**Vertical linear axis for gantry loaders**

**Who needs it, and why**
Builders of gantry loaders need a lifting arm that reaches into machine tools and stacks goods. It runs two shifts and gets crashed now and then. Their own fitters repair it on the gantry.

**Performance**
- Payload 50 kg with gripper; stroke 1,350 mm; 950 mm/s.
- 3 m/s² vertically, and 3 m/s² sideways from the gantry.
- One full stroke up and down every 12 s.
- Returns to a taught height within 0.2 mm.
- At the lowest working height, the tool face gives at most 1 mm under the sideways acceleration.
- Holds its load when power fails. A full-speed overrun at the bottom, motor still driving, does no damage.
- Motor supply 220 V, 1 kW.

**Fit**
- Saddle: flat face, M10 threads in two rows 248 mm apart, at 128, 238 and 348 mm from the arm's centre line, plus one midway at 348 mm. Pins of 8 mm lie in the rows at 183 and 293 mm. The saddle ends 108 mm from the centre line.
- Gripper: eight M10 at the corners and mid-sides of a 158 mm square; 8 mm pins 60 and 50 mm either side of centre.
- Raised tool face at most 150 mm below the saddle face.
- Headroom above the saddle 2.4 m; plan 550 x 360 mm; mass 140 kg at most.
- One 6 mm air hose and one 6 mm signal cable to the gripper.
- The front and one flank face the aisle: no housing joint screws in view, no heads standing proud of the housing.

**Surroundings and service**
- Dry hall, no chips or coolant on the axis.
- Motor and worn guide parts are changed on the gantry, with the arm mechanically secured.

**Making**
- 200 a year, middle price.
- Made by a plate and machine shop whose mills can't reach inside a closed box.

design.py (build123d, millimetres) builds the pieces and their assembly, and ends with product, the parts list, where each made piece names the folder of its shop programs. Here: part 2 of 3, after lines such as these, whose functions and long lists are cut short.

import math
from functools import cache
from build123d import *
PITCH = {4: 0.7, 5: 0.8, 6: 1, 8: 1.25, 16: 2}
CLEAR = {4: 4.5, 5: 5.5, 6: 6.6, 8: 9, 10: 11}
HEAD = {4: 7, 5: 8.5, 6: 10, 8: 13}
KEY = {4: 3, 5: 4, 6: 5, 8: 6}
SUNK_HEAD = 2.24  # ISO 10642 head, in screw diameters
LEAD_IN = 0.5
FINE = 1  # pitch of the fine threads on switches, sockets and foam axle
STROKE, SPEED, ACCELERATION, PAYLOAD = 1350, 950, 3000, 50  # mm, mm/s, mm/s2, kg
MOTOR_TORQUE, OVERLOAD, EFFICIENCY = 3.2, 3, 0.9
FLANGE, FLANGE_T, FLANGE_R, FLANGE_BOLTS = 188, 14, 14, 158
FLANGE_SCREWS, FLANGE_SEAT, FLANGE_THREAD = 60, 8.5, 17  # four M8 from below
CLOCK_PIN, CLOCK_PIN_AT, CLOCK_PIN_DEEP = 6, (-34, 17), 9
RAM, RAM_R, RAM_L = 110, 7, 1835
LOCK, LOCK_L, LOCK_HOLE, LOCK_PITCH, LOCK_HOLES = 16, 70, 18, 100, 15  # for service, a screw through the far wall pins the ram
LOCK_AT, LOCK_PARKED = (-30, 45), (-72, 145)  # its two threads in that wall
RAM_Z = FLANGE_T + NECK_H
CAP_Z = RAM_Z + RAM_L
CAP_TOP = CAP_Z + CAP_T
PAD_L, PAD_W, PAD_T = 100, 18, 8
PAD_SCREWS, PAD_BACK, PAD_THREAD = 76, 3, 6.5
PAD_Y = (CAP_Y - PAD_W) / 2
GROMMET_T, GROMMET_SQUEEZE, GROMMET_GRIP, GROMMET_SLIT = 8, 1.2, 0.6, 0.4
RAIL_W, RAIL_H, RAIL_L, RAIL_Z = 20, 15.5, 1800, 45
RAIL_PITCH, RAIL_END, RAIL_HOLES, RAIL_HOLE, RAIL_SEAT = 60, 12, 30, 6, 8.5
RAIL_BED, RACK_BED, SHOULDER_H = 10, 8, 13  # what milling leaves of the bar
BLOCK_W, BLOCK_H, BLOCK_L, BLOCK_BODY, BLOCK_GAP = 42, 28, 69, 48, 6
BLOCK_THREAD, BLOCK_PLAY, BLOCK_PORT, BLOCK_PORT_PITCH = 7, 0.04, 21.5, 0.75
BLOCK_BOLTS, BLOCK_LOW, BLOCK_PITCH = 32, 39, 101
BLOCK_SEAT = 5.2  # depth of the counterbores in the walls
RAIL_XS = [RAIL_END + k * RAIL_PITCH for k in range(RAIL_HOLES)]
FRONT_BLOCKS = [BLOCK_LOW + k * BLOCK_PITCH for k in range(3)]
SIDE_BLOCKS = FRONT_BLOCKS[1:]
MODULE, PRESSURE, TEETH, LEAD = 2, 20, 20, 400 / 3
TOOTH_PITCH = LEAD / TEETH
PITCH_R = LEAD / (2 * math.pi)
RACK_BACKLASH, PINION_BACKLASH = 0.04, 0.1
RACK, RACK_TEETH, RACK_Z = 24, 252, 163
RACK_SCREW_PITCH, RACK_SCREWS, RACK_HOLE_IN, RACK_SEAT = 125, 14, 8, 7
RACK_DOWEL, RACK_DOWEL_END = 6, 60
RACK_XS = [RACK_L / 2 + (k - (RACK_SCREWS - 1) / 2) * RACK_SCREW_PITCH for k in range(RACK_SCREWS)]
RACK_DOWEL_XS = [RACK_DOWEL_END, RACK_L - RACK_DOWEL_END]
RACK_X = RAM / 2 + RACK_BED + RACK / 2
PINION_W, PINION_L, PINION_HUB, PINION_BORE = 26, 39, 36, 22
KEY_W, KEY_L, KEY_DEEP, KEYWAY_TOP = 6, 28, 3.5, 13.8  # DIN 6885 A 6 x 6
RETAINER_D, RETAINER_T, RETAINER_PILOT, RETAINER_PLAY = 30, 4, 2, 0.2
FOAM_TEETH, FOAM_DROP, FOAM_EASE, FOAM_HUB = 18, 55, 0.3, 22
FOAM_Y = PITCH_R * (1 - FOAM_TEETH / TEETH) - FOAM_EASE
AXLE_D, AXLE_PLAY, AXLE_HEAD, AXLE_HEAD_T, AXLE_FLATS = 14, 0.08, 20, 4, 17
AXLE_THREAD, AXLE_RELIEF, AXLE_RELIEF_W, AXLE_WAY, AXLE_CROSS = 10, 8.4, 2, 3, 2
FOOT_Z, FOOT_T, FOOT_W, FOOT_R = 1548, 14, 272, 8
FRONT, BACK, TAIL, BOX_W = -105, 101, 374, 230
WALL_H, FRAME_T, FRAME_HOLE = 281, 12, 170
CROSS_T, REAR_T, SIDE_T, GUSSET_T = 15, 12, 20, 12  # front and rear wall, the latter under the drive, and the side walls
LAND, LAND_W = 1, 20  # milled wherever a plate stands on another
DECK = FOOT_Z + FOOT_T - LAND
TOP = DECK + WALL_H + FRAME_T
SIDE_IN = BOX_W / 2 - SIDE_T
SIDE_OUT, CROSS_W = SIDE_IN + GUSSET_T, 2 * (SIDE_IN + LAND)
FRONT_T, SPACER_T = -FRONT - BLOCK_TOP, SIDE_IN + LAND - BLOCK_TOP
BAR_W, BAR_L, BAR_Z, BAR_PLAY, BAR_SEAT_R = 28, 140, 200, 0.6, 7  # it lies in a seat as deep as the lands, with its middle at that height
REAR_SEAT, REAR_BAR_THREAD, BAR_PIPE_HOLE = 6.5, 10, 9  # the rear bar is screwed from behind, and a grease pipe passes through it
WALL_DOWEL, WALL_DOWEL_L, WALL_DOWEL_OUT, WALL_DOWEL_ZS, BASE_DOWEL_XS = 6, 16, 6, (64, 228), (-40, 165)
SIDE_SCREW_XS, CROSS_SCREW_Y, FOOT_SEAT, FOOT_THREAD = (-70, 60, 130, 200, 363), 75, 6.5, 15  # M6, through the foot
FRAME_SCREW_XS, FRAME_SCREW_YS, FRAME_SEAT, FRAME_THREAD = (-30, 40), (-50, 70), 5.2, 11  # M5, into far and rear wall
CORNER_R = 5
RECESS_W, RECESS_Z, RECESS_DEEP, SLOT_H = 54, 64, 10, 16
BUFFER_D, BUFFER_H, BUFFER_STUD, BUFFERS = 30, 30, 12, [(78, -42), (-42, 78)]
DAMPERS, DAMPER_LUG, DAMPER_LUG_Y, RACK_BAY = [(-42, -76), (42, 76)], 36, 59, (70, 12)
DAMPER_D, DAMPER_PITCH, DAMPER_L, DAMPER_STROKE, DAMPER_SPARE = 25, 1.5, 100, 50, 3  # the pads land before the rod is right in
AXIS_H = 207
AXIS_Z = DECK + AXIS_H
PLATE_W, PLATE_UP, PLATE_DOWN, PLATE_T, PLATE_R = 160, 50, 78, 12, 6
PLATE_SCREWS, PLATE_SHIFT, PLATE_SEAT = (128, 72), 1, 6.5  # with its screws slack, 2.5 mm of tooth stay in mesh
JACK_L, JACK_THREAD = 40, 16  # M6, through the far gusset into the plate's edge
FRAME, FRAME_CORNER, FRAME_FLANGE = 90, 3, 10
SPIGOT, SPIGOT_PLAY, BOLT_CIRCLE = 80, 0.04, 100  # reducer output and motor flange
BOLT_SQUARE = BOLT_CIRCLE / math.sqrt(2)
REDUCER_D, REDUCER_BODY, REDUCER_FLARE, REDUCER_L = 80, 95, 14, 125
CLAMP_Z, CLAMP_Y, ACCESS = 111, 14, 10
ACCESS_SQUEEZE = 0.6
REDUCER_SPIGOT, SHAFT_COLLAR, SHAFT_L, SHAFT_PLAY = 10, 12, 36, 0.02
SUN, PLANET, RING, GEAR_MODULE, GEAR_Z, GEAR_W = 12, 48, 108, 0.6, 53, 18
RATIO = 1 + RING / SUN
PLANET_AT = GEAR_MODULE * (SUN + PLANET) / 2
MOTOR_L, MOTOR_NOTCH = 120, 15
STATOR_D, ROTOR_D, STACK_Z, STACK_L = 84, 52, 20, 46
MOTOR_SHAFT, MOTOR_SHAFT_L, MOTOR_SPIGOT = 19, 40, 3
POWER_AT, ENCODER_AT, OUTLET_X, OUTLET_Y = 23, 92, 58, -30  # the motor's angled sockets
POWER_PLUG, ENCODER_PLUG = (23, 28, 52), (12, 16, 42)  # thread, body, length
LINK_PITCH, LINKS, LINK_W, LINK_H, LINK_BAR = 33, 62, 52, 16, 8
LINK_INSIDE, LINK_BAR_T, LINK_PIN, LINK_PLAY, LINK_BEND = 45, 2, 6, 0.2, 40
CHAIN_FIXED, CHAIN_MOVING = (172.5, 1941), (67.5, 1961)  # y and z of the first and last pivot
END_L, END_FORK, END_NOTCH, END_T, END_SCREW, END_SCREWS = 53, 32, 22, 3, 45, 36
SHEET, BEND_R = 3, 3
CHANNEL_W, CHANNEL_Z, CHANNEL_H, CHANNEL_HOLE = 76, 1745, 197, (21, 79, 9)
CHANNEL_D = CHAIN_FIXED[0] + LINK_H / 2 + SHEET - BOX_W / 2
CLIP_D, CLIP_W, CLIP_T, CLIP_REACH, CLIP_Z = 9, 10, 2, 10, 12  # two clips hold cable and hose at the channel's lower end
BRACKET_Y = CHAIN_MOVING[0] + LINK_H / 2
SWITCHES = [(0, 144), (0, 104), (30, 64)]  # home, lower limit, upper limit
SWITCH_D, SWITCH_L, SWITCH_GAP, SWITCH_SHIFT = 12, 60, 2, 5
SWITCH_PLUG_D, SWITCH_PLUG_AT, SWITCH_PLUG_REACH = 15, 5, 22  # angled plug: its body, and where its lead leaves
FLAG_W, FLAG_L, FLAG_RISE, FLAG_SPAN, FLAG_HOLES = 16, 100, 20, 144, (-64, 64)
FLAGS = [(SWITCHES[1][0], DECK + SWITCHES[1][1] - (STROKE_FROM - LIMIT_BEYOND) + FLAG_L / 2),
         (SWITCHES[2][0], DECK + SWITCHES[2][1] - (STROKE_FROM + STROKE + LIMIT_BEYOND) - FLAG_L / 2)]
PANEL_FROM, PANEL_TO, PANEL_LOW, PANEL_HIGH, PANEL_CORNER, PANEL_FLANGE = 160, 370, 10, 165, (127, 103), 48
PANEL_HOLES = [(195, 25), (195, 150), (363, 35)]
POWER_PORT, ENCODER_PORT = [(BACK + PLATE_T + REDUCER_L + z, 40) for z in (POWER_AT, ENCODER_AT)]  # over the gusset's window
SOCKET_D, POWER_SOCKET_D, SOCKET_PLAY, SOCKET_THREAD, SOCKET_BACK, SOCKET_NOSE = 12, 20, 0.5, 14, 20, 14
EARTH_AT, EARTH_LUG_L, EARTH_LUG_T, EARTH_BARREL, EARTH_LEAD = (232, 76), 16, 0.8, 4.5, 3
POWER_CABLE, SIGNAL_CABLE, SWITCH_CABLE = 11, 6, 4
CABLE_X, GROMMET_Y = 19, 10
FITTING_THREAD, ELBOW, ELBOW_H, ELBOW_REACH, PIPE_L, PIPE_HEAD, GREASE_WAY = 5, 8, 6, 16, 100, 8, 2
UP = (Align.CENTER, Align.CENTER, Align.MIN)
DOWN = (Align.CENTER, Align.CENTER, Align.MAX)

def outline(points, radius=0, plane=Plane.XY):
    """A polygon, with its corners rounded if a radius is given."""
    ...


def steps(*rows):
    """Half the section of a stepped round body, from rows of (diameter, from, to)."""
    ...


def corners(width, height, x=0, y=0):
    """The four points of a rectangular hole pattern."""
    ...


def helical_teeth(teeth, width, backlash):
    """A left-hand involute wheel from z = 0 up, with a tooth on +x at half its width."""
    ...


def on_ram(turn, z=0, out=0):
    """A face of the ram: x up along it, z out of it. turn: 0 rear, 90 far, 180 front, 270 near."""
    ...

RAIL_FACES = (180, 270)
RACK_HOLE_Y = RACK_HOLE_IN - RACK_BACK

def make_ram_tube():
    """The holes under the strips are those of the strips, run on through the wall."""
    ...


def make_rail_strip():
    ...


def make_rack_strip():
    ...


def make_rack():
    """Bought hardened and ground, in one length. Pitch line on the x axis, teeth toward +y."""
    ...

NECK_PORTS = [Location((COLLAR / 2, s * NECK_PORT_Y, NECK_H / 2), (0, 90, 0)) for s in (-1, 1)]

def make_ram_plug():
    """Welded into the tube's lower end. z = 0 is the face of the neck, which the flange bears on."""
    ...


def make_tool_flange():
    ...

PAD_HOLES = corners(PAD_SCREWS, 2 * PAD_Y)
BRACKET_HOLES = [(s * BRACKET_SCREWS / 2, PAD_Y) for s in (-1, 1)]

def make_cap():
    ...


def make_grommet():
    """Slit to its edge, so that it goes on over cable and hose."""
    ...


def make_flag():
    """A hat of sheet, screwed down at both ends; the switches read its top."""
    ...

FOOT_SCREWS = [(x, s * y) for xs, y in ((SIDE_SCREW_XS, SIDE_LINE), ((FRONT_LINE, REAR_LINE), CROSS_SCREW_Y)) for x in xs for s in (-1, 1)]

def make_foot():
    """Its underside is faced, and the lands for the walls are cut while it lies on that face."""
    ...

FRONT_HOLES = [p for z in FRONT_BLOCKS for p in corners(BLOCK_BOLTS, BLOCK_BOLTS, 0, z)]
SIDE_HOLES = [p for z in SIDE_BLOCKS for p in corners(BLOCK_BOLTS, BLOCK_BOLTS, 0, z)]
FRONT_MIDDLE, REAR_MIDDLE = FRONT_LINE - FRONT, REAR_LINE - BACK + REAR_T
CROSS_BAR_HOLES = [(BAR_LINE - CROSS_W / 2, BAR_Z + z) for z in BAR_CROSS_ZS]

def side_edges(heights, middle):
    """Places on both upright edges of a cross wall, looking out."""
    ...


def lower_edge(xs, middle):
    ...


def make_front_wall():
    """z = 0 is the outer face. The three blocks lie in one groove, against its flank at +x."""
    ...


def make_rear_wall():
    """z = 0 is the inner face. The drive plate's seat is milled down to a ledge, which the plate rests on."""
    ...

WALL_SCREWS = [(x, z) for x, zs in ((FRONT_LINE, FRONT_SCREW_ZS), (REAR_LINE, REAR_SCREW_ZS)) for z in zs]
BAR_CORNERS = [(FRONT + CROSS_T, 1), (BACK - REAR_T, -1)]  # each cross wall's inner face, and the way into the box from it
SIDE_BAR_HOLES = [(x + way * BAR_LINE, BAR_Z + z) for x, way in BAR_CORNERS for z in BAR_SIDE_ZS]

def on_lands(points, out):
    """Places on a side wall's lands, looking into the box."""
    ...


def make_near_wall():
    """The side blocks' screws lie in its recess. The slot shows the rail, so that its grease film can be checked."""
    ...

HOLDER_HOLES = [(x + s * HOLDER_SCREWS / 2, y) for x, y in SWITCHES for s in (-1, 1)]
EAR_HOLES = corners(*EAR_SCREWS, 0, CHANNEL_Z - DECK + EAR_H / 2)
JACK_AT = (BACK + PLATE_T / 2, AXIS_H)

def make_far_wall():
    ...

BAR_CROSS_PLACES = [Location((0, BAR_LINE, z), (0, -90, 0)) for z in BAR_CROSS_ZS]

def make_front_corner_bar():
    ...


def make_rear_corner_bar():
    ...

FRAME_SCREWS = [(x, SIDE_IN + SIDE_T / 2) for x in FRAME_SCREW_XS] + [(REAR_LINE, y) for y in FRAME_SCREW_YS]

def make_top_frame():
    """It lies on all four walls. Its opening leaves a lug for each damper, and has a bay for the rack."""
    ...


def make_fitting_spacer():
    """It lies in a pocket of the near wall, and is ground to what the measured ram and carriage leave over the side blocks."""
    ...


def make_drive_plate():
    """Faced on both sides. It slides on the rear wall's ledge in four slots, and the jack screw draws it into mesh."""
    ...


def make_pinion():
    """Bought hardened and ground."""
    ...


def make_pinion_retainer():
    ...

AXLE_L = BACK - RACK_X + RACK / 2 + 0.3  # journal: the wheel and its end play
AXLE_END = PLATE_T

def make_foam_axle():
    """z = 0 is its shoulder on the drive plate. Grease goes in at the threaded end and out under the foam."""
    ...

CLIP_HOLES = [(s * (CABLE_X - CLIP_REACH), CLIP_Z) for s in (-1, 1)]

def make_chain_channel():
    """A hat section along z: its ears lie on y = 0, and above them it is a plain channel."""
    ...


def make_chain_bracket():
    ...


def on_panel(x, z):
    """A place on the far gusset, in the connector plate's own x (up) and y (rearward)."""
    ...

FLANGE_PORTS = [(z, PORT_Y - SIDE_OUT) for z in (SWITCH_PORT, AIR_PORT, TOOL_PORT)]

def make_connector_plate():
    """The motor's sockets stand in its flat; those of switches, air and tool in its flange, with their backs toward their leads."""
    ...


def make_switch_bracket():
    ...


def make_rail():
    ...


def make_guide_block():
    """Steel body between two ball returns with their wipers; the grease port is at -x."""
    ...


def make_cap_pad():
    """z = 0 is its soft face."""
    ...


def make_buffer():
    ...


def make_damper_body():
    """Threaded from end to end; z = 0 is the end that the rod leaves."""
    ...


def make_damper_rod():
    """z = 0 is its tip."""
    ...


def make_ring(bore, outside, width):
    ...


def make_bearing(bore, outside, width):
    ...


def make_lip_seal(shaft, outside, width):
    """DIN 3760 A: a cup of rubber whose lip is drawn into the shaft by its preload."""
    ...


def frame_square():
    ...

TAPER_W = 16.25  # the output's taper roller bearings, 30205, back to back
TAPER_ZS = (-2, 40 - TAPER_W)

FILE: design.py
def make_reducer_housing():
    flare_end = REDUCER_BODY + REDUCER_FLARE
    with BuildPart() as housing:
        revolve(outline([(0, REDUCER_BODY), (REDUCER_D / 2, REDUCER_BODY), (FRAME * 0.6, flare_end), (FRAME * 0.75, flare_end + 7),
                         (FRAME * 0.75, REDUCER_L), (0, REDUCER_L)], plane=Plane.XZ), Axis.Z)
        extrude(frame_square(), REDUCER_L, mode=Mode.INTERSECT)
        extrude(frame_square(), FRAME_FLANGE)
        Cylinder(REDUCER_D / 2, REDUCER_BODY, align=UP)
        Cylinder((SPIGOT - SPIGOT_PLAY) / 2, REDUCER_SPIGOT, align=DOWN)
        chamfer(housing.edges().sort_by(Axis.Z)[0], LEAD_IN)
        revolve(steps((42, -REDUCER_SPIGOT, -2), (52, -2, TAPER_W - 2), (44, TAPER_W - 2, TAPER_ZS[1]), (52, TAPER_ZS[1], 40), (66, 40, 50), (72, 50, 74),
                      (48, 74, 84), (55, 84, 97), (50, 97, REDUCER_L - 4), (SPIGOT, REDUCER_L - 4, REDUCER_L)), Axis.Z, mode=Mode.SUBTRACT)
        with Locations(*corners(BOLT_SQUARE, BOLT_SQUARE)):
            Hole(6 / 2, FRAME_FLANGE)
            with Locations((0, 0, REDUCER_L)):
                Hole(6 / 2, 12)
        with Locations(Location((0, CLAMP_Y, CLAMP_Z), (0, -90, 0))):
            Cylinder(ACCESS / 2, FRAME, align=UP, mode=Mode.SUBTRACT)
    return housing.part


SHAFT_END = -SHAFT_COLLAR - SHAFT_L
KEY_Z = -SHAFT_COLLAR - SHAFT_L / 2


def key_outline():
    with BuildSketch(Plane.YZ.offset(PINION_BORE / 2 - KEY_DEEP)) as slot:
        with Locations((0, KEY_Z)):
            SlotOverall(KEY_L, KEY_W, rotation=90)
    return slot.sketch


def make_reducer_carrier():
    with BuildPart() as carrier:
        revolve(steps((PINION_BORE - SHAFT_PLAY, SHAFT_END, -SHAFT_COLLAR), (25, -SHAFT_COLLAR, 41), (58, 41, GEAR_Z - 0.2)), Axis.Z)
        chamfer(carrier.edges().sort_by(Axis.Z)[0], LEAD_IN)
        with Locations((0, 0, GEAR_Z - 1)):
            with PolarLocations(PLANET_AT, 3):
                Cylinder(10 / 2, GEAR_W + 2, align=UP)
        with Locations((0, 0, GEAR_Z + GEAR_W + 0.2)):
            add(make_ring(16, 58, 2.3))
        extrude(key_outline(), KEY_W, mode=Mode.SUBTRACT)
        with Locations((0, 0, SHAFT_END)):
            Hole(8 / 2, 19)
    return carrier.part


def make_key():
    with BuildPart() as key:
        extrude(key_outline(), KEY_W)
    return key.part


def make_reducer_sun():
    """Sun gear and slit clamp hub in one."""
    with BuildPart() as sun:
        revolve(steps((GEAR_MODULE * SUN - 0.2, GEAR_Z, 78), (30, 78, CLAMP_Z - 8), (42, CLAMP_Z - 8, CLAMP_Z + 8)), Axis.Z)
        with Locations((0, 0, REDUCER_L)):
            Hole(MOTOR_SHAFT / 2, MOTOR_SHAFT_L + 2)
        with Locations((0, 0, CLAMP_Z - 14)):
            Box(1.5, 42, REDUCER_L, align=(Align.CENTER, Align.MIN, Align.MIN), mode=Mode.SUBTRACT)
        with Locations(Location((-6, CLAMP_Y, CLAMP_Z), (0, -90, 0))):
            CounterBoreHole(CLEAR[5] / 2, 9 / 2, 0.01, 6)
            Cylinder(9 / 2, 21, align=UP, mode=Mode.SUBTRACT)
            Hole(5 / 2)
    return sun.part


def make_motor_housing():
    with BuildPart() as housing:
        with BuildSketch():
            Rectangle(FRAME, FRAME)
            with GridLocations(FRAME, FRAME, 2, 2):
                RectangleRounded(2 * MOTOR_NOTCH, 2 * MOTOR_NOTCH, CORNER_R, mode=Mode.SUBTRACT)
        extrude(amount=MOTOR_L)
        chamfer(housing.edges().group_by(Axis.Z)[-1], 2)
        extrude(frame_square(), FRAME_FLANGE)
        Cylinder((SPIGOT - SPIGOT_PLAY) / 2, MOTOR_SPIGOT, align=DOWN)
        with Locations(*corners(BOLT_SQUARE, BOLT_SQUARE)):
            Hole(CLEAR[6] / 2, FRAME_FLANGE)
        for z, (thread, body, _) in ((POWER_AT, POWER_PLUG), (ENCODER_AT, ENCODER_PLUG)):
            with Locations((FRAME / 2, 0, z)):
                Box(OUTLET_X - FRAME / 2 + thread / 2 + 1, thread + 2, thread + 2, align=(Align.MIN, Align.CENTER, Align.CENTER))
            with Locations(Location((OUTLET_X + 2, 0, z), (90, 0, 0))):
                Cylinder(thread / 2, -OUTLET_Y, align=UP)
        revolve(steps((32, -MOTOR_SPIGOT, 2), (42, 2, 14), (STATOR_D, 14, 72), (32, 72, 81), (76, 81, MOTOR_L - 3)), Axis.Z, mode=Mode.SUBTRACT)
    return housing.part


def make_motor_stator():
    """Laminations with twelve slots, and the winding's end turns."""
    with BuildPart() as stator:
        with BuildSketch(Plane.XY.offset(STACK_Z)):
            Circle(STATOR_D / 2)
            Circle((ROTOR_D + 1) / 2, mode=Mode.SUBTRACT)
            with PolarLocations((ROTOR_D + 1) / 2, 12):
                Rectangle(6, 2, mode=Mode.SUBTRACT)
        extrude(amount=STACK_L)
        with Locations((0, 0, STACK_Z - 5)):
            add(make_ring(ROTOR_D + 8, STATOR_D - 6, STACK_L + 10))
    return stator.part


def make_motor_rotor():
    """Shaft, magnets, brake disc and code disc."""
    with BuildPart() as rotor:
        revolve(steps((MOTOR_SHAFT, -MOTOR_SHAFT_L, -MOTOR_SPIGOT), (20, -MOTOR_SPIGOT, 14.1), (26, 14.1, STACK_Z), (ROTOR_D, STACK_Z, STACK_Z + STACK_L),
                      (20, STACK_Z + STACK_L, 71.9), (15, 71.9, 82), (62, 82, 85), (12, 85, 105), (36, 105, 106)), Axis.Z)
        chamfer(rotor.edges().sort_by(Axis.Z)[0], LEAD_IN)
    return rotor.part


def make_encoder():
    """The encoder's board with its read head."""
    with BuildPart() as encoder:
        Cylinder(76 / 2, 1.6, align=UP)
        with Locations((13, 0)):
            Box(10, 10, 2, align=DOWN)
    return encoder.part


def make_foam_pinion():
    with BuildPart() as wheel:
        add(helical_teeth(FOAM_TEETH, RACK, 2 * PINION_BACKLASH))
        Cylinder(FOAM_HUB / 2, AXLE_L - 0.3, align=UP)
        Hole(AXLE_D / 2)
    return wheel.part


# ---------------------------------------------------------------- bought: energy chain
# A link runs along z from its bores at 0 to its pins; it bends toward -y only, until the noses of its cheeks meet the link before.
# Their heels lie on that link without play, so that the straight legs stand.

CHEEK_T = (LINK_W - LINK_INSIDE) / 4 - LINK_PLAY / 2
CHEEK_R = LINK_H / 2
CHEEK_ROOM = CHEEK_R + LINK_PLAY


def outer_cheeks():
    nose = math.radians(LINK_BEND)
    turn = (-CHEEK_R * math.sin(nose), -CHEEK_R * math.cos(nose))
    with BuildSketch(Plane.YZ.offset(LINK_W / 2 - CHEEK_T), Plane.YZ.offset(-LINK_W / 2)) as cheeks:
        with BuildLine():
            Polyline((0, -CHEEK_R), (CHEEK_R - 4, -CHEEK_ROOM), (CHEEK_R - 2, -CHEEK_ROOM), (CHEEK_R, 2 - CHEEK_ROOM), (CHEEK_R, CHEEK_ROOM), (-CHEEK_R, CHEEK_ROOM),
                     (-CHEEK_R, -CHEEK_R * math.tan(math.pi / 4 - nose / 2)), turn)
            RadiusArc(turn, (0, -CHEEK_R), -CHEEK_R)
        make_face()
        Circle((LINK_PIN + LINK_PLAY) / 2, mode=Mode.SUBTRACT)
    return cheeks.sketch


def inner_cheeks(z):
    with BuildSketch(Plane.YZ.offset(LINK_INSIDE / 2), Plane.YZ.offset(-LINK_INSIDE / 2 - CHEEK_T)) as cheeks:
        with Locations((0, z)):
            Circle(CHEEK_R)
            Rectangle(LINK_H, CHEEK_ROOM, align=(Align.CENTER, Align.MAX))
    return cheeks.sketch


def pivot_pins(z):
    with BuildSketch(Plane.YZ.offset(LINK_INSIDE / 2), Plane.YZ.offset(-LINK_W / 2)) as pins:
        with Locations((0, z)):
            Circle(LINK_PIN / 2)
    return pins.sketch


def make_chain_link():
    with BuildPart() as link:
        with Locations((0, 0, LINK_PITCH / 2)):
            Box(LINK_W, LINK_H, LINK_PITCH - 2 * CHEEK_ROOM)
            Box(LINK_INSIDE, LINK_H, LINK_PITCH, mode=Mode.SUBTRACT)
            with GridLocations(0, LINK_H - LINK_BAR_T, 1, 2):
                Box(LINK_INSIDE, LINK_BAR_T, LINK_BAR)
        extrude(outer_cheeks(), CHEEK_T)
        extrude(inner_cheeks(LINK_PITCH), CHEEK_T)
        extrude(pivot_pins(LINK_PITCH), (LINK_W - LINK_INSIDE) / 2)
    return link.part


def make_chain_end(way):
    """way = -1: the fixed end, with pins; way = 1: the moving end, with bores."""
    with BuildPart() as end:
        with Locations((0, 0, way * (END_L + CHEEK_ROOM) / 2)):
            Box(LINK_W, LINK_H, END_L - CHEEK_ROOM)
            with Locations((0, way * END_T)):
                Box(LINK_INSIDE, LINK_H, END_L, mode=Mode.SUBTRACT)
        with Locations((0, 0, way * END_L)):
            Box(END_NOTCH, LINK_H, 2 * (END_L - END_FORK), mode=Mode.SUBTRACT)
        with Locations((0, 0, way * (LINK_PITCH + LINK_BAR / 2) / 2)):
            Box(LINK_INSIDE, LINK_H, 1.5 * LINK_BAR)
            with GridLocations(2 * CABLE_X, 0, 2, 1):
                Hole(SIGNAL_CABLE / 2 + LINK_PLAY, LINK_BAR)
        with Locations(*end_screws(way)):
            CounterSinkHole(CLEAR[4] / 2, SUNK_HEAD * 4 / 2, END_T, 90)
            Cylinder(SUNK_HEAD * 4 / 2 + LEAD_IN, LINK_H, align=UP, mode=Mode.SUBTRACT)
        if way > 0:
            extrude(outer_cheeks(), CHEEK_T)
        else:
            extrude(inner_cheeks(0), CHEEK_T)
            extrude(pivot_pins(0), (LINK_W - LINK_INSIDE) / 2)
    return end.part


def end_screws(way):
    return [Location((s * END_SCREWS / 2, -way * (LINK_H / 2 - END_T), way * END_SCREW), (-90 * way, 0, 0)) for s in (-1, 1)]


def solve(error, low, high):
    """Where a rising function passes zero."""
    for _ in range(40):
        middle = (low + high) / 2
        low, high = (middle, high) if error(middle) < 0 else (low, middle)
    return (low + high) / 2


@cache
def chain_pivots(lift):
    """y and z of every pivot, from the fixed end up, over the bend and down to the ram."""
    (y0, z0), (y1, z1) = CHAIN_FIXED, CHAIN_MOVING
    radius = (y0 - y1) / 2

    def walk(rise):
        def track(s):
            angle = min(max((s - rise) / radius, 0), math.pi)
            return y1 + radius * (1 + math.cos(angle)), z0 + min(s, rise) + radius * math.sin(angle) - max(s - rise - math.pi * radius, 0)

        run = [0]
        for _ in range(LINKS):
            s = run[-1]
            straight = s + LINK_PITCH < rise or s > rise + math.pi * radius
            run.append(s + LINK_PITCH if straight else solve(lambda t: math.dist(track(t), track(s)) - LINK_PITCH, s, s + 2 * LINK_PITCH))
        return [track(s) for s in run]

    return walk(solve(lambda rise: walk(rise)[-1][1] - z1 - lift, 0, LINKS * LINK_PITCH))


def chain_headings(lift):
    pivots = chain_pivots(lift)
    return [math.degrees(math.atan2(abs(a[0] - b[0]), b[1] - a[1])) for a, b in zip(pivots, pivots[1:])]


def chain_bends(lift):
    headings = [0, *chain_headings(lift), 180]
    return [b - a for a, b in zip(headings, headings[1:])]


# ---------------------------------------------------------------- bought: fittings and fasteners

def hexagon(flats, z=0):
    with BuildSketch(Plane.XY.offset(z)) as sketch:
        RegularPolygon(flats / 2, 6, major_radius=False)
    return sketch.sketch


def make_fitting(thread, length, flats, collar, nose, height, bore):
    """A screw-in nipple or union: thread below z = 0, hexagon and nose above."""
    with BuildPart() as fitting:
        revolve(steps((thread, -length, 0), (nose, 0, height)), Axis.Z)
        chamfer(fitting.edges().sort_by(Axis.Z)[-1], nose / 8)
        extrude(hexagon(flats), collar)
        Hole(bore / 2)
    return fitting.part


def make_socket(thread, flats, nose, poles, male=True):
    """A keyed panel socket with pins, or with sleeves if it is live when open; a closed back with a cord grip covers its terminals."""
    inside, deep = nose / 2 - 1.5, SOCKET_NOSE / 2
    with BuildPart() as socket:
        revolve(steps((thread - 2, -SOCKET_BACK, -SOCKET_THREAD), (thread, -SOCKET_THREAD, 0), (nose, 0, SOCKET_NOSE)), Axis.Z)
        extrude(hexagon(flats), 4)
        with Locations((0, 0, SOCKET_NOSE)):
            if male:
                Hole(inside, deep)
            with Locations((inside, 0)):
                Box(1.5, 1.5, deep, align=DOWN, mode=Mode.ADD if male else Mode.SUBTRACT)
            with PolarLocations(0.6 * inside, poles, 180 / poles):
                Cylinder(nose / 24, deep, align=DOWN, mode=Mode.ADD if male else Mode.SUBTRACT)
    return socket.part


def make_plug(thread, body, length):
    with BuildPart() as plug:
        revolve(steps((body, -10, 6), (body - 3, 6, length - 22), (body - 7, length - 22, length - 10)), Axis.Z)
        Cylinder(thread / 2, 10, align=DOWN, mode=Mode.SUBTRACT)
    return plug.part


def make_switch_plug():
    """Its lead runs in to the contacts over the switch's end."""
    with BuildPart() as plug:
        revolve(steps((SWITCH_PLUG_D, -8, SWITCH_PLUG_AT + 6)), Axis.Z)
        Cylinder(SWITCH_D / 2, 8, align=DOWN, mode=Mode.SUBTRACT)
        with Locations(Location((0, 0, SWITCH_PLUG_AT), (0, 90, 0))):
            Cylinder(9 / 2, SWITCH_PLUG_REACH, align=UP)
            with Locations((0, 0, SWITCH_PLUG_REACH)):
                Hole(SWITCH_CABLE / 2, SWITCH_PLUG_REACH + SWITCH_CABLE / 2)
    return plug.part


def make_access_plug():
    with BuildPart() as plug:
        revolve(steps((ACCESS + ACCESS_SQUEEZE, -7, 0), (ACCESS + 3, 0, 1)), Axis.Z)
        chamfer(plug.edges().sort_by(Axis.Z)[0], 2 * LEAD_IN)
    return plug.part


def make_earth_lug():
    """A ring terminal with its barrel toward -y."""
    with BuildPart() as lug:
        Cylinder(11 / 2, EARTH_LUG_T, align=UP)
        Box(EARTH_BARREL - 1, EARTH_LUG_L, EARTH_LUG_T, align=(Align.CENTER, Align.MAX, Align.MIN))
        with Locations(Location((0, -EARTH_LUG_L, EARTH_BARREL / 2 + 0.1), (-90, 0, 0))):
            Cylinder(EARTH_BARREL / 2, EARTH_LUG_L / 2, align=UP)
        Hole(CLEAR[6] / 2)
    return lug.part


def make_grease_elbow():
    with BuildPart() as elbow:
        Cylinder(6 / 2, FITTING_THREAD, align=DOWN)
        Box(ELBOW, ELBOW, ELBOW_H + ELBOW / 2, align=UP)
        with Locations(Location((0, 0, ELBOW_H), (-90, 0, 0))):
            Box(ELBOW, ELBOW, ELBOW_REACH, align=UP)
            with Locations((0, 0, ELBOW_REACH)):
                Hole(6 / 2, FITTING_THREAD + 2)
                Hole(GREASE_WAY / 2, ELBOW_REACH + 1)
        with Locations((0, 0, ELBOW_H)):
            Hole(GREASE_WAY / 2, ELBOW_H + FITTING_THREAD)
    return elbow.part


def make_grease_pipe():
    """A rigid extension: its thread lies below z = 0, and its hexagon takes the nipple outside the wall."""
    with BuildPart() as pipe:
        revolve(steps((6, -FITTING_THREAD, PIPE_L)), Axis.Z)
        chamfer(pipe.edges().sort_by(Axis.Z)[0], LEAD_IN)
        extrude(hexagon(8, PIPE_L), PIPE_HEAD)
        with Locations((0, 0, PIPE_L + PIPE_HEAD)):
            Hole(6 / 2, FITTING_THREAD + 2)
            Hole(GREASE_WAY / 2)
    return pipe.part


def make_line_clip():
    """A P-clip, screwed down at the origin; its loop runs along y."""
    with BuildPart() as clip:
        with BuildSketch(Plane.XZ):
            with Locations((-CLIP_W / 2, 0)):
                Rectangle(CLIP_W / 2 + CLIP_REACH, CLIP_T, align=(Align.MIN, Align.MIN))
            with Locations((CLIP_REACH, CLIP_D / 2)):
                Circle(CLIP_D / 2)
                Circle((SIGNAL_CABLE + LINK_PLAY) / 2, mode=Mode.SUBTRACT)
        extrude(amount=CLIP_W / 2, both=True)
        Hole(CLEAR[4] / 2)
    return clip.part


def make_switch():
    with BuildPart() as switch:
        revolve(steps((SWITCH_D - 1.5, 0, 1), (SWITCH_D, 1, SWITCH_L)), Axis.Z)
    return switch.part


def make_pin(d, length):
    with BuildPart() as pin:
        Cylinder(d / 2, length, align=UP)
        chamfer(pin.edges().filter_by(GeomType.CIRCLE), d / 10)
    return pin.part


@cache
def make_screw(size, length):
    """ISO 4762."""
    with BuildPart() as screw:
        revolve(steps((size, -length, 0), (HEAD[size], 0, size)), Axis.Z)
        rims = screw.edges().filter_by(GeomType.CIRCLE).sort_by(Axis.Z)
        chamfer([rims[0], rims[-1]], size / 10)
        extrude(hexagon(KEY[size], size), -0.55 * size, mode=Mode.SUBTRACT)
    return screw.part


def make_sunk_screw(size, length):
    """ISO 10642."""
    head = SUNK_HEAD * size / 2
    with BuildPart() as screw:
        revolve(outline([(0, 0), (0, -length), (size / 2, -length), (size / 2, size / 2 - head), (head, 0)], plane=Plane.XZ), Axis.Z)
        extrude(hexagon(0.625 * size), -0.45 * size, mode=Mode.SUBTRACT)
    return screw.part


def make_bolt(size, length, flats, height):
    """ISO 4017."""
    with BuildPart() as bolt:
        Cylinder(size / 2, length, align=DOWN)
        chamfer(bolt.edges().sort_by(Axis.Z)[0], size / 10)
        extrude(hexagon(flats), height)
    return bolt.part


def make_nut(size, flats, height):
    with BuildPart() as nut:
        extrude(hexagon(flats), height)
        Hole(size / 2)
    return nut.part


def make_lock_nut():
    """ISO 10511 M4."""
    with BuildPart() as nut:
        extrude(hexagon(7), 3.2)
        Cylinder(6.6 / 2, 5, align=UP)
        Hole(4 / 2)
    return nut.part


def cable(d, finish, *stretches):
    return {"d": d, "finish": finish, "through": [point for stretch in stretches for point in stretch]}


def run(body, radius, *points):
    """A cable's way on one body, from corner to corner with bends of that radius: points and directions."""
    points = [Vector(p) for p in points]
    ways = [(b - a).normalized() for a, b in zip(points, points[1:])]
    through = [(points[0], ways[0])]
    for corner, before, after in zip(points[1:], ways, ways[1:]):
        reach = radius * math.tan(math.radians(before.get_angle(after)) / 2)
        through += [(corner - before * reach, before), (corner + after * reach, after)]
    through.append((points[-1], ways[-1]))
    apart = [b for a, b in zip([None, *through], through) if a is None or (b[0] - a[0]).length > 1]
    return [[body, list(at), list(way)] for at, way in apart]


def named(piece, last, first=1):
    return [f"{piece}-{k}" for k in range(first, last + 1)]


if __name__ == "__main__":
    FLIP = Rot(180, 0, 0)
    front_wall = Plane.YZ.offset(FRONT).location * Pos(0, DECK)
    rear_face = Plane.YZ.offset(BACK).location * Pos(0, DECK)
    near_wall = Plane.XZ.offset(SIDE_IN).location * Pos(0, DECK)
    far_wall = Plane.XZ.offset(-SIDE_IN).location * Pos(0, DECK)
    far_face, far_gusset = far_wall * Pos(0, 0, -SIDE_T), far_wall * Pos(0, 0, -GUSSET_T)
    rear_wall = rear_face * Pos(0, 0, -REAR_T)
    front_bar, rear_bar = [Location((x, -CROSS_W / 2, DECK + BAR_Z), (0, 90 - 90 * way, 0)) for x, way in BAR_CORNERS]
    panel = Plane((PANEL_FROM, SIDE_OUT, DECK), x_dir=(0, 0, 1), z_dir=(0, 1, 0)).location
    drive = rear_face * Pos(0, AXIS_H)
    reducer = drive * Pos(0, 0, PLATE_T)
    motor = reducer * Pos(0, 0, REDUCER_L)
    axle = drive * Pos(FOAM_Y, -FOAM_DROP)
    rails = [on_ram(turn, RAIL_Z, RAIL_BED) for turn in RAIL_FACES]
    rack = on_ram(0, RACK_Z, RACK_BED + RACK / 2) * Pos(0, -PITCH_R)
    flags = [on_ram(90, z) * Pos(0, x) for x, z in FLAGS]
    holders = [far_face * Pos(x, y) * FLIP for x, y in SWITCHES]
    outlets = [motor * Location((OUTLET_X + 2, OUTLET_Y, z), (90, 0, 0)) for z in (POWER_AT, ENCODER_AT)]
    power_port, encoder_port = [panel * Pos(*on_panel(*port), SHEET) for port in (POWER_PORT, ENCODER_PORT)]
    switch_port, air_port, tool_port = [panel * Location((x, SHEET, z), (-90, 0, 0)) for x, z in FLANGE_PORTS]
    air_outlet, tool_outlet = [Pos(0, 0, FLANGE_T) * port for port in NECK_PORTS]
    clips = [Plane.XZ.offset(SHEET - CHANNEL_D - BOX_W / 2).location * Pos(x, CHANNEL_Z + z) * Rot(0, 0, 180 * (x < 0)) for x, z in CLIP_HOLES]

    wall_dowels = [*(front_wall * place for place in side_edges(WALL_DOWEL_ZS, FRONT_MIDDLE)), *(rear_wall * place for place in side_edges(WALL_DOWEL_ZS, REAR_MIDDLE)),
                   *(near_wall * place for place in lower_edge(BASE_DOWEL_XS, GUSSET_T / 2))]

    # The front blocks' elbows point at the far wall, the side blocks' at the rear wall.
    blocks = [on_ram(180, DECK + z, RAIL_BED) * Rot(0, 0, 180 * (z == BLOCK_LOW)) for z in FRONT_BLOCKS]
    blocks += [on_ram(270, DECK + z, RAIL_BED) for z in SIDE_BLOCKS]
    elbows = [block * Location((-BLOCK_L / 2, 0, BLOCK_PORT), (0, -90, 0)) * Rot(0, 0, turn) for block, turn in zip(blocks, (180, 0, 0, 180, 180))]
    pipes = [place * Location((0, ELBOW_REACH, ELBOW_H), (-90, 0, 0)) for place in elbows]

    # Both wheels are turned so that a tooth stands in the nearest gap of the rack.
    def meshed(z, teeth):
        return Rot(0, 0, -((z - RACK_Z) % TOOTH_PITCH) / TOOTH_PITCH * 360 / teeth)

    output = reducer * meshed(AXIS_Z, TEETH)
    retainer = output * Pos(0, 0, -SHAFT_COLLAR - PINION_L - RETAINER_T) * FLIP
    planets = [output * Rot(0, 0, 120 * k) * Pos(PLANET_AT, 0, GEAR_Z) for k in range(3)]
    links = [Location((0, *pivot), (heading, 0, 0)) for pivot, heading in zip(chain_pivots(0), chain_headings(0))]
    fixed_end, moving_end = Pos(0, *CHAIN_FIXED), Pos(0, *CHAIN_MOVING) * FLIP
    chain_screws = [end * place for end, way in ((fixed_end, -1), (moving_end, 1)) for place in end_screws(way)]
    switches = [place * Pos(0, 0, RAM / 2 + FLAG_RISE + SWITCH_GAP - BOX_W / 2) for place in holders]
    earth = Pos(*EARTH_AT, FOOT_Z + FOOT_T)

    rail_strip, rail, block, link = make_rail_strip(), make_rail(), make_guide_block(), make_chain_link()
    flag, holder, switch, elbow, pipe = make_flag(), make_switch_bracket(), make_switch(), make_grease_elbow(), make_grease_pipe()
    pad, buffer, dowel, pad_screw = make_cap_pad(), make_buffer(), make_pin(RACK_DOWEL, 28), make_sunk_screw(4, 8)
    damper, damper_rod, damper_nut, wall_dowel = make_damper_body(), make_damper_rod(), make_nut(DAMPER_D, 32, 8), make_pin(WALL_DOWEL, WALL_DOWEL_L)
    end_screw, end_nut, switch_plug, clip = make_sunk_screw(4, 12), make_lock_nut(), make_switch_plug(), make_line_clip()
    washer_4, washer_8, thin_nut = make_ring(4.3, 9, 0.8), make_ring(8.4, 16, 1.6), make_nut(SWITCH_D, 18, 6)
    nipple, union = make_fitting(6, FITTING_THREAD, 7, 3, 6.5, 11, GREASE_WAY), make_fitting(SOCKET_D, SOCKET_BACK, 14, 4, 11, 12, SIGNAL_CABLE)
    output_bearing = make_bearing(25, 52, TAPER_W)
    planet = make_ring(10 + 2 * SHAFT_PLAY, GEAR_MODULE * PLANET - 0.2, GEAR_W)

    assembly = Compound(children=[
        Pos(0, 0, FOOT_Z) * make_foot(),  # Foot-1
        front_wall * make_front_wall(),  # Front wall-1
        near_wall * make_near_wall(),  # Near wall-1
        far_wall * make_far_wall(),  # Far wall-1
        rear_wall * make_rear_wall(),  # Rear wall-1
        *[place * Pos(0, 0, WALL_DOWEL_OUT - WALL_DOWEL_L) * wall_dowel for place in wall_dowels],  # Wall dowel
        front_bar * make_front_corner_bar(),  # Front corner bar-1
        rear_bar * make_rear_corner_bar(),  # Rear corner bar-1
        *[front_bar * place * FLIP * Pos(0, 0, BAR_W) * make_screw(6, 35) for place in BAR_CROSS_PLACES],  # Corner screw
        *[near_wall * place * Pos(0, 0, BAR_W) * make_screw(6, 35) for place in on_lands(SIDE_BAR_HOLES, 1)],  # Corner screw
        *[rear_face * Pos(x, y, -REAR_SEAT) * make_screw(6, 14) for x, y in CROSS_BAR_HOLES],  # Rear bar screw
        *[far_face * Pos(x, y) * FLIP * make_screw(6, 30) for x, y in WALL_SCREWS],  # Wall screw
        *[Pos(x, y, FOOT_Z + FOOT_SEAT) * FLIP * make_screw(6, 20) for x, y in FOOT_SCREWS],  # Foot screw
        Pos(0, 0, DECK + WALL_H) * make_top_frame(),  # Top frame-1
        *[Pos(x, y, TOP - FRAME_SEAT) * make_screw(5, 16) for x, y in FRAME_SCREWS],  # Frame screw
        *[Pos(x, y, TOP) * damper for x, y in DAMPERS],  # Damper body
        *[Pos(x, y, CAP_Z) * damper_rod for x, y in DAMPERS],  # Damper rod
        *[Pos(x, y, DECK + WALL_H) * FLIP * damper_nut for x, y in DAMPERS],  # Damper nut
        far_face * Pos(*LOCK_PARKED) * FLIP * make_bolt(LOCK, LOCK_L, 24, 10),  # Lock screw-1
        *[place * block for place in blocks],  # Guide block
        *[place * elbow for place in elbows],  # Grease elbow
        near_wall * Pos(0, 0, LAND - SPACER_T) * make_fitting_spacer(),  # Fitting spacer-1
        *[front_wall * Pos(x, y, BLOCK_SEAT) * FLIP * make_screw(5, 12) for x, y in FRONT_HOLES],  # Block screw
        *[near_wall * Pos(x, y, SIDE_T - RECESS_DEEP - BLOCK_SEAT) * make_screw(5, 12) for x, y in SIDE_HOLES],  # Block screw
        *[Pos(x, y, FOOT_Z) * FLIP * buffer for x, y in BUFFERS],  # Buffer

        Pos(0, 0, RAM_Z) * make_ram_tube(),  # Ram tube-1
        *[place * Pos(0, 0, -RAIL_BED) * rail_strip for place in rails],  # Rail strip
        rack * Pos(0, 0, -RACK_BED - RACK / 2) * make_rack_strip(),  # Rack strip-1
        Pos(0, 0, FLANGE_T) * make_ram_plug(),  # Ram plug-1
        Pos(0, 0, CAP_Z) * make_cap(),  # Cap-1
        *[place * rail for place in rails],  # Rail
        *[place * Pos(x, 0, RAIL_H - RAIL_SEAT) * make_screw(5, 16) for place in rails for x in RAIL_XS],  # Rail screw
        rack * make_rack(),  # Rack-1
        *[rack * Pos(x, RACK_HOLE_Y, RACK / 2 - RACK_SEAT) * make_screw(6, 25) for x in RACK_XS],  # Rack screw
        *[rack * Pos(x, RACK_HOLE_Y, -RACK / 2 - RACK_BED + 1) * dowel for x in RACK_DOWEL_XS],  # Rack dowel
        *[place * flag for place in flags],  # Flag
        *[place * Pos(x, 0, SHEET) * make_screw(4, 8) for place in flags for x in FLAG_HOLES],  # Flag screw
        *[Pos(0, s * PAD_Y, CAP_Z - PAD_T) * FLIP * pad for s in (-1, 1)],  # Cap pad
        *[Pos(x, y, CAP_Z - PAD_BACK) * FLIP * pad_screw for x, y in PAD_HOLES],  # Pad screw
        Pos(0, 0, CAP_Z) * make_grommet(),  # Grommet-1
        make_tool_flange(),  # Tool flange-1
        Pos(*CLOCK_PIN_AT, FLANGE_T - 8) * make_pin(CLOCK_PIN, 16),  # Flange dowel-1
        *[Pos(x, y, FLANGE_SEAT) * FLIP * make_screw(8, 20) for x, y in corners(FLANGE_SCREWS, FLANGE_SCREWS)],  # Flange screw

        drive * make_drive_plate(),  # Drive plate-1
        *[drive * Pos(x, y, PLATE_T) * washer_8 for x, y in corners(*PLATE_SCREWS)],  # Plate washer
        *[drive * Pos(x, y, PLATE_T + 1.6) * make_screw(8, 25) for x, y in corners(*PLATE_SCREWS)],  # Plate screw
        far_gusset * Pos(*JACK_AT) * FLIP * make_screw(6, JACK_L),  # Jack screw-1
        reducer * make_reducer_housing(),  # Reducer housing-1
        reducer * Pos(0, 0, 50) * make_ring(GEAR_MODULE * RING, 72, 24),  # Reducer ring gear-1
        *[reducer * Pos(0, 0, z) * output_bearing for z in TAPER_ZS],  # Reducer output bearing
        reducer * Pos(0, 0, 84) * make_bearing(30, 55, 13),  # Reducer input bearing-1
        reducer * Pos(0, 0, -REDUCER_SPIGOT) * make_lip_seal(25, 42, 7),  # Reducer seal-1
        output * make_reducer_carrier(),  # Reducer carrier-1
        *[place * planet for place in planets],  # Reducer planet
        reducer * make_reducer_sun(),  # Reducer sun-1
        reducer * Location((-6, CLAMP_Y, CLAMP_Z), (0, -90, 0)) * make_screw(5, 16),  # Clamp screw-1
        reducer * Location((-FRAME / 2, CLAMP_Y, CLAMP_Z), (0, -90, 0)) * make_access_plug(),  # Access plug-1
        *[drive * Pos(x, y, PLATE_SEAT) * FLIP * make_screw(6, 14) for x, y in corners(BOLT_SQUARE, BOLT_SQUARE)],  # Reducer screw
        output * make_key(),  # Key-1
        output * Pos(0, 0, -SHAFT_COLLAR - PINION_L) * make_pinion(),  # Pinion-1
        retainer * make_pinion_retainer(),  # Pinion retainer-1
        retainer * make_sunk_screw(8, 20),  # Pinion screw-1
        motor * make_motor_housing(),  # Motor housing-1
        motor * make_motor_stator(),  # Motor stator-1
        motor * make_motor_rotor(),  # Motor rotor-1
        motor * Pos(0, 0, 2) * make_bearing(20, 42, 12),  # Motor front bearing-1
        motor * Pos(0, 0, 72) * make_bearing(15, 32, 9),  # Motor rear bearing-1
        motor * Pos(0, 0, -MOTOR_SPIGOT) * make_lip_seal(20, 32, 4),  # Motor seal-1
        motor * Pos(0, 0, 85.2) * make_ring(20, 76, 18),  # Motor brake-1
        motor * Pos(0, 0, 109) * make_encoder(),  # Motor encoder-1
        *[motor * Pos(x, y, FRAME_FLANGE) * make_screw(6, 20) for x, y in corners(BOLT_SQUARE, BOLT_SQUARE)],  # Motor screw
        outlets[0] * make_plug(*POWER_PLUG),  # Power plug-1
        outlets[1] * make_plug(*ENCODER_PLUG),  # Encoder plug-1
        axle * make_foam_axle(),  # Foam axle-1
        axle * Pos(0, 0, RACK_X - RACK / 2 - BACK - 0.15) * meshed(AXIS_Z - FOAM_DROP, FOAM_TEETH) * make_foam_pinion(),  # Foam pinion-1

        *[place * pipe for place in pipes],  # Grease pipe
        *[place * Pos(0, 0, PIPE_L + PIPE_HEAD) * nipple for place in pipes],  # Grease nipple
        axle * Pos(0, 0, AXLE_END) * nipple,  # Grease nipple-6
        *[place * holder for place in holders],  # Switch bracket
        *[place * switch for place in switches],  # Switch
        *[place * Pos(0, 0, SHEET) * thin_nut for place in holders],  # Switch nut
        *[place * Pos(0, 0, SWITCH_L) * switch_plug for place in switches],  # Switch plug
        *[far_face * Pos(x, y, -SHEET) * FLIP * washer_4 for x, y in HOLDER_HOLES],  # Switch washer
        *[far_face * Pos(x, y, -SHEET - 0.8) * FLIP * make_screw(4, 12) for x, y in HOLDER_HOLES],  # Switch screw
        panel * make_connector_plate(),  # Connector plate-1
        *[far_gusset * Pos(x, y, -SHEET) * FLIP * make_screw(5, 12) for x, y in PANEL_HOLES],  # Connector plate screw
        power_port * make_socket(POWER_SOCKET_D, 26, 23, 6),  # Power socket-1
        encoder_port * make_socket(SOCKET_D, 14, 12, 12),  # Encoder socket-1
        switch_port * make_socket(SOCKET_D, 14, 12, 5),  # Switch socket-1
        tool_port * make_socket(SOCKET_D, 14, 12, 8),  # Tool inlet-1
        tool_outlet * make_socket(SOCKET_D, 14, 12, 8, male=False),  # Tool outlet-1
        *[place * union for place in (air_port, air_outlet)],  # Air union
        *[place * Pos(0, 0, -SHEET) * FLIP * thin_nut for place in (encoder_port, switch_port, air_port, tool_port)],  # Socket nut
        power_port * Pos(0, 0, -SHEET) * FLIP * make_nut(POWER_SOCKET_D, 30, 10),  # Power socket nut-1
        earth * make_earth_lug(),  # Earth lug-1
        earth * Pos(0, 0, EARTH_LUG_T) * make_ring(6.4, 12, 1.6),  # Earth washer-1
        earth * Pos(0, 0, EARTH_LUG_T + 1.6) * make_screw(6, 14),  # Earth screw-1

        Pos(0, BOX_W / 2, CHANNEL_Z) * make_chain_channel(),  # Chain channel-1
        *[far_face * Pos(x, y, -SHEET) * FLIP * make_screw(6, 14) for x, y in EAR_HOLES],  # Channel screw
        *[place * clip for place in clips],  # Line clip
        *[place * Pos(0, 0, CLIP_T) * make_screw(4, 12) for place in clips],  # Clip screw
        *[place * Pos(0, 0, -SHEET) * FLIP * end_nut for place in clips],  # Clip nut
        Pos(0, BRACKET_Y, CAP_TOP) * make_chain_bracket(),  # Chain bracket-1
        *[Pos(x, y, CAP_TOP + SHEET) * make_screw(5, 12) for x, y in BRACKET_HOLES],  # Bracket screw
        fixed_end * make_chain_end(-1),  # Fixed chain end-1
        *[place * link for place in links],  # Chain link
        moving_end * make_chain_end(1),  # Moving chain end-1
        *[place * end_screw for place in chain_screws],  # Chain screw
        *[place * Pos(0, 0, -END_T - SHEET) * FLIP * end_nut for place in chain_screws],  # Chain nut
    ])

    # The chain hangs link on link from the ram and closes on the pins of its fixed end. Pivot k joins link k to link k + 1.
    LOWEST, HIGHEST = TOP - CAP_Z + PAD_T, FOOT_Z - BUFFER_H - FLANGE_T
    ROD_IN = LOWEST - DAMPER_SPARE
    PIVOTS, SETTLING = range(1, LINKS + 1), (LINKS // 4, LINKS)
    at_rest = chain_bends(0)

    def pose(lift):
        bends = chain_bends(lift)
        return {"lift": lift, **{f"pivot {k}": round(bends[k] - at_rest[k], 3) for k in PIVOTS if k not in SETTLING}}

    def travel(start, end, top_speed):
        count = math.ceil(abs(end - start) / LINK_PITCH * 2)
        step = (end - start) / count
        speeds = [min(top_speed, math.sqrt(2 * ACCELERATION * abs(step) * min(k, count - k))) for k in range(count + 1)]
        return [{"move": pose(round(start + (k + 1) * step, 2)), "seconds": round(2 * abs(step) / (speeds[k] + speeds[k + 1]), 3), "steady": True} for k in range(count)]

    def through_chain(x):
        return [[f"link {k}", list((place * Pos(x, 0, LINK_PITCH / 2)).position), list(place.z_axis.direction)] for k, place in enumerate(links, 1)]

    def back(port, further=0):
        """The point on a socket's axis at its cord grip, or further along its lead."""
        return (port * Pos(0, 0, -SOCKET_BACK - further)).position

    def tool_line(port, place, outlet, finish):
        """From the connector plate through its clip, up the channel, round the chain, through the cap and down the ram to the neck."""
        (lane, web, _), z, bend = (place * Pos(CLIP_REACH, 0, CLIP_D / 2)).position, port.position.Z, 3.5 * SIGNAL_CABLE
        y, over, turn = CHAIN_FIXED[0], CAP_Z + GROMMET_T + bend, back(outlet, 26)
        return cable(SIGNAL_CABLE, finish,
                     run("carriage", bend, back(port), back(port, 25), (70, web, z), (lane, web, z), (lane, web, CHANNEL_Z + 50), (lane, y, CHANNEL_Z + 100),
                         (lane, y, CHAIN_FIXED[1] - END_L)),
                     through_chain(lane),
                     run("ram", bend, (lane, CHAIN_MOVING[0], CHAIN_MOVING[1] - END_FORK), (lane, CHAIN_MOVING[0], over), (lane, GROMMET_Y, over), (lane, GROMMET_Y, CAP_Z - 100),
                         (turn.X, turn.Y, 300), turn, back(outlet)))

    def switch_line(place, angle):
        """The three leads enter one socket side by side."""
        start, aside = (place * Pos(0, 0, SWITCH_L + SWITCH_PLUG_AT)).position, Vector(0, 0.6 * SWITCH_CABLE, 0).rotate(Axis.X, angle)
        return cable(SWITCH_CABLE, "black rubber", run("carriage", 3.5 * SWITCH_CABLE, start, (65, start.Y, start.Z),
                                                       back(switch_port, 20) + aside, back(switch_port) + aside))

    power_end, encoder_end = [(place * Pos(0, 0, plug[2] - 10)).position for place, plug in zip(outlets, (POWER_PLUG, ENCODER_PLUG))]
    power_turn = back(power_port, 40)
    earth_start, earth_y, lug_z = back(power_port) - (0, 0, (POWER_CABLE + EARTH_LEAD) / 2), EARTH_AT[1] - 2 * EARTH_LUG_L - 2 * EARTH_LEAD, FOOT_Z + FOOT_T + EARTH_BARREL / 2

    def made(piece, finish, material="mild steel S235", threads=()):
        return {piece: {"folder": piece.lower().replace(" ", "_"), "material": material, "finish": finish, **({"threads": list(threads)} if threads else {})}}

    def bought(piece, name, finish, grams, material="steel", threads=()):
        return {piece: {"bought": name, "finish": finish, "material": material, "grams": grams, **({"threads": list(threads)} if threads else {})}}

    def standard(finish, names):
        return {piece: {"bought": name, "finish": finish} for piece, name in names.items()}

    def thread(male, d, start, end, pitch=None):
        return {"male": male, "d": d, "pitch": pitch or PITCH[d], "from": list(start), "to": list(end)}

    def stud(d, length, pitch=None):
        return [thread(True, d, (0, 0, 0), (0, 0, -length), pitch)]

    def signal_socket(piece, kind):
        return bought(piece, f"M12 panel socket with cord grip, {kind}", "nickel", 15, "brass", stud(SOCKET_D, SOCKET_THREAD, FINE))

    def put(copies, way=None, far=40):
        return {"put": [copies] if isinstance(copies, str) else copies, **({"from": way, "travel": far} if way else {})}

    GREY, BLACK, BLACKENED, ZINC = "#c9c9c9 paint", "#2b2b2b paint", "blackened steel", "zinc steel"
    MOTOR = ("flat AC servo motor 220 V 1 kW, 3.2 N m, 3000 rpm (6000 at most), frame 90, with PTC thermal protector, 24 V 5 N m spring brake"
             " and 17-bit multi-turn encoder")
    REDUCER = ("planetary reducer 10:1, frame 90, under 8 arcmin, tapped output flange, keyed 22 mm shaft on taper roller bearings for 2000 N radial"
               " and axial at the pinion, 8000 N peak")
    CHAIN = "energy chain 52 x 16, pitch 33, R 50, pretensioned and rated for standing 2 m, 62 links with both end connectors"
    DAMPER = "self-compensating hydraulic shock absorber M25 x 1.5, 50 mm stroke, 100 J, with return spring and lock nut"
    X, Y, Z, MX, MY, MZ = [1, 0, 0], [0, 1, 0], [0, 0, 1], [-1, 0, 0], [0, -1, 0], [0, 0, -1]
    BOLTS = corners(BOLT_SQUARE, BOLT_SQUARE)
    FORCE = MOTOR_TORQUE * RATIO * EFFICIENCY / PITCH_R * 1000
    reducer_parts = ["Reducer housing-1", "Reducer ring gear-1", *named("Reducer output bearing", 2), "Reducer input bearing-1", "Reducer seal-1",
                     "Reducer carrier-1", *named("Reducer planet", 3), "Reducer sun-1"]
    motor_parts = [f"Motor {part}-1" for part in ("housing", "stator", "rotor", "front bearing", "rear bearing", "seal", "brake", "encoder")]

    product = {
        "name": "Vertical rack and pinion Z axis",
        "yearly": 200,
        "pieces": {
            **made("Foot", GREY), **made("Front wall", GREY), **made("Near wall", GREY), **made("Far wall", GREY), **made("Rear wall", GREY),
            **made("Front corner bar", GREY), **made("Rear corner bar", GREY),
            **made("Top frame", GREY, threads=[thread(False, DAMPER_D, (x, y, 0), (x, y, FRAME_T), DAMPER_PITCH) for x, y in DAMPERS]),
            **made("Ram tube", GREY), **made("Rail strip", GREY), **made("Rack strip", GREY), **made("Ram plug", GREY), **made("Cap", GREY),
            **made("Tool flange", GREY), **made("Grommet", "black rubber", "rubber EPDM"), **made("Fitting spacer", "steel"),
            **made("Foam axle", BLACKENED, "free-cutting steel 11SMnPb30", [thread(True, AXLE_THREAD, (0, 0, AXLE_RELIEF_W), (0, 0, AXLE_END), FINE)]),
            **made("Drive plate", BLACKENED, threads=[thread(False, AXLE_THREAD, (FOAM_Y, -FOAM_DROP, 0), (FOAM_Y, -FOAM_DROP, PLATE_T), FINE)]),
            **made("Pinion retainer", BLACKENED, "steel C45"),
            **made("Chain channel", "#d8231c paint"), **made("Chain bracket", "#77787a paint"),
            **made("Flag", ZINC), **made("Connector plate", ZINC), **made("Switch bracket", ZINC, threads=[thread(False, SWITCH_D, (0, 0, 0), (0, 0, SHEET), FINE)]),
            **bought("Rack", "helical rack module 2, right hand, 24 x 24, cut to 1680, teeth induction-hardened and ground, grade 6", "steel", 6730, "steel C45"),
            **bought("Pinion", "helical pinion module 2, 20 teeth, left hand, 22 mm keyed bore, case-hardened, ground and crowned, grade 6", "steel", 260,
                     "case-hardening steel 16MnCr5"),
            **bought("Damper body", DAMPER, BLACKENED, 270, threads=stud(DAMPER_D, DAMPER_L, DAMPER_PITCH)), **bought("Damper rod", DAMPER, "chrome", 45),
            **bought("Damper nut", "lock nut M25 x 1.5 for a shock absorber", BLACKENED, 25, threads=[thread(False, DAMPER_D, (0, 0, 0), (0, 0, 8), DAMPER_PITCH)]),
            **bought("Rail", "profile rail EGR20R x 1800", "polished steel", 3740),
            **bought("Guide block", "ball guide block EGH20CA, light preload, with wipers", "steel", 240, threads=[
                *(thread(False, 5, (x, y, BLOCK_H), (x, y, BLOCK_H - BLOCK_THREAD)) for x, y in corners(BLOCK_BOLTS, BLOCK_BOLTS)),
                thread(False, 6, (-BLOCK_L / 2, 0, BLOCK_PORT), (FITTING_THREAD + 2 - BLOCK_L / 2, 0, BLOCK_PORT), BLOCK_PORT_PITCH)]),
            **bought("Cap pad", "polyurethane stop pad 100 x 18 x 8, steel-backed", "#cfcfcf plastic", 50, "polyurethane"),
            **bought("Buffer", "polyurethane buffer 30 x 30 on an M8 stud", "black rubber", 35, "polyurethane", stud(8, BUFFER_STUD)),
            **bought("Reducer housing", REDUCER, BLACK, 1700, "aluminium", [thread(False, 6, (x, y, a), (x, y, b)) for x, y in BOLTS for a, b in ((0, FRAME_FLANGE), (REDUCER_L, REDUCER_L - 12))]),
            **bought("Reducer ring gear", REDUCER, "steel", 150), **bought("Reducer planet", REDUCER, "steel", 80),
            **bought("Reducer output bearing", REDUCER, "steel", 150), **bought("Reducer input bearing", REDUCER, "steel", 115),
            **bought("Reducer seal", REDUCER, "black rubber", 8, "rubber NBR"),
            **bought("Reducer carrier", REDUCER, "steel", 580, threads=[thread(False, 8, (0, 0, SHAFT_END), (0, 0, SHAFT_END + 19))]),
            **bought("Reducer sun", REDUCER, "steel", 270, threads=[thread(False, 5, (0.75, CLAMP_Y, CLAMP_Z), (14, CLAMP_Y, CLAMP_Z))]),
            **bought("Access plug", "rubber blanking plug for a 10 mm hole", "black rubber", 1, "rubber NBR"),
            **bought("Motor housing", MOTOR, BLACK, 1150, "aluminium", [thread(True, plug[0], (OUTLET_X + 2, OUTLET_Y, z), (OUTLET_X + 2, OUTLET_Y + 12, z), FINE)
                                                                        for z, plug in ((POWER_AT, POWER_PLUG), (ENCODER_AT, ENCODER_PLUG))]),
            **bought("Motor stator", MOTOR, "copper", 1400), **bought("Motor rotor", MOTOR, "steel", 1070), **bought("Motor brake", MOTOR, ZINC, 520),
            **bought("Motor front bearing", MOTOR, "steel", 70), **bought("Motor rear bearing", MOTOR, "steel", 30),
            **bought("Motor seal", MOTOR, "black rubber", 3, "rubber NBR"), **bought("Motor encoder", MOTOR, "green plastic", 20, "FR4"),
            **bought("Power plug", "M23 power plug, 6 poles, 630 V 20 A", "nickel", 110, "zinc", [thread(False, POWER_PLUG[0], (0, 0, -10), (0, 0, 0), FINE)]),
            **bought("Encoder plug", "M12 plug, 12 poles, shielded", "nickel", 25, "zinc", [thread(False, ENCODER_PLUG[0], (0, 0, -10), (0, 0, 0), FINE)]),
            **bought("Key", "parallel key DIN 6885 A 6 x 6 x 28", "steel", 8),
            **bought("Foam pinion", "lubricating pinion, open-cell polyurethane, module 2, 18 teeth, left hand", "#b5651d plastic", 15, "polyurethane"),
            **bought("Grease nipple", "grease nipple DIN 71412 A M6", ZINC, 3, threads=stud(6, FITTING_THREAD)),
            **bought("Grease pipe", "grease nipple extension M6, 100 mm, rigid", ZINC, 21,
                     threads=[*stud(6, FITTING_THREAD), thread(False, 6, (0, 0, PIPE_L + PIPE_HEAD), (0, 0, PIPE_L + PIPE_HEAD - FITTING_THREAD - 2))]),
            **bought("Grease elbow", "grease elbow M6 x 0.75 to M6 female, swivelling", "brass", 8, "brass",
                     [*stud(6, FITTING_THREAD, BLOCK_PORT_PITCH), thread(False, 6, (0, ELBOW_REACH, ELBOW_H), (0, ELBOW_REACH - FITTING_THREAD - 2, ELBOW_H))]),
            **bought("Line clip", "P-clip for a 6 mm line, M4", "black plastic", 1, "PA6"),
            **bought("Switch", "inductive proximity switch M12 x 60, 24 V PNP, normally closed, 4 mm, with M12 connector", "nickel", 30, "brass",
                     [thread(True, SWITCH_D, (0, 0, 1), (0, 0, SWITCH_L), FINE)]),
            **bought("Switch plug", "M12 angled plug, 4 poles, moulded on its lead", "black plastic", 15, "TPU", [thread(False, SWITCH_D, (0, 0, -8), (0, 0, 0), FINE)]),
            # No lead from the cabinet fits another's socket.
            **signal_socket("Encoder socket", "12 pins, A-coded, 30 V 1.5 A"), **signal_socket("Switch socket", "5 pins, B-coded, 30 V 2 A, for three leads"),
            **signal_socket("Tool inlet", "8 pins, A-coded, 30 V 2 A"), **signal_socket("Tool outlet", "8 sleeves, A-coded, 30 V 2 A"),
            **bought("Power socket", "M23 power panel socket with cord grip, 6 pins, 630 V 20 A", "nickel", 55, "zinc", stud(POWER_SOCKET_D, SOCKET_THREAD, FINE)),
            **bought("Earth lug", "crimp ring terminal M6 for 2.5 mm2", "tin", 2, "copper"),
            **bought("Air union", "push-in bulkhead union M12 x 1 for 6 mm hose", "nickel", 14, "brass", stud(SOCKET_D, SOCKET_BACK, FINE)),
            **bought("Chain link", CHAIN, "#333333 plastic", 6, "PA6-GF30"),

            **bought("Fixed chain end", CHAIN, "#333333 plastic", 22, "PA6-GF30"), **bought("Moving chain end", CHAIN, "#333333 plastic", 22, "PA6-GF30"),
            **standard("steel", {"Rack dowel": "ISO2338 6x28", "Flange dowel": "ISO2338 6x16", "Wall dowel": f"ISO2338 {WALL_DOWEL}x{WALL_DOWEL_L}"}),
            **standard(ZINC, {"Plate washer": "ISO7089 M8", "Switch washer": "ISO7089 M4", "Switch nut": "ISO4035 M12x1", "Socket nut": "ISO4035 M12x1",
                              "Power socket nut": "ISO4035 M20x1", "Chain nut": "ISO10511 M4", "Clip nut": "ISO10511 M4", "Earth washer": "ISO7089 M6",
                              "Earth screw": "ISO4762 M6x14", "Lock screw": f"ISO4017 M{LOCK}x{LOCK_L}"}),
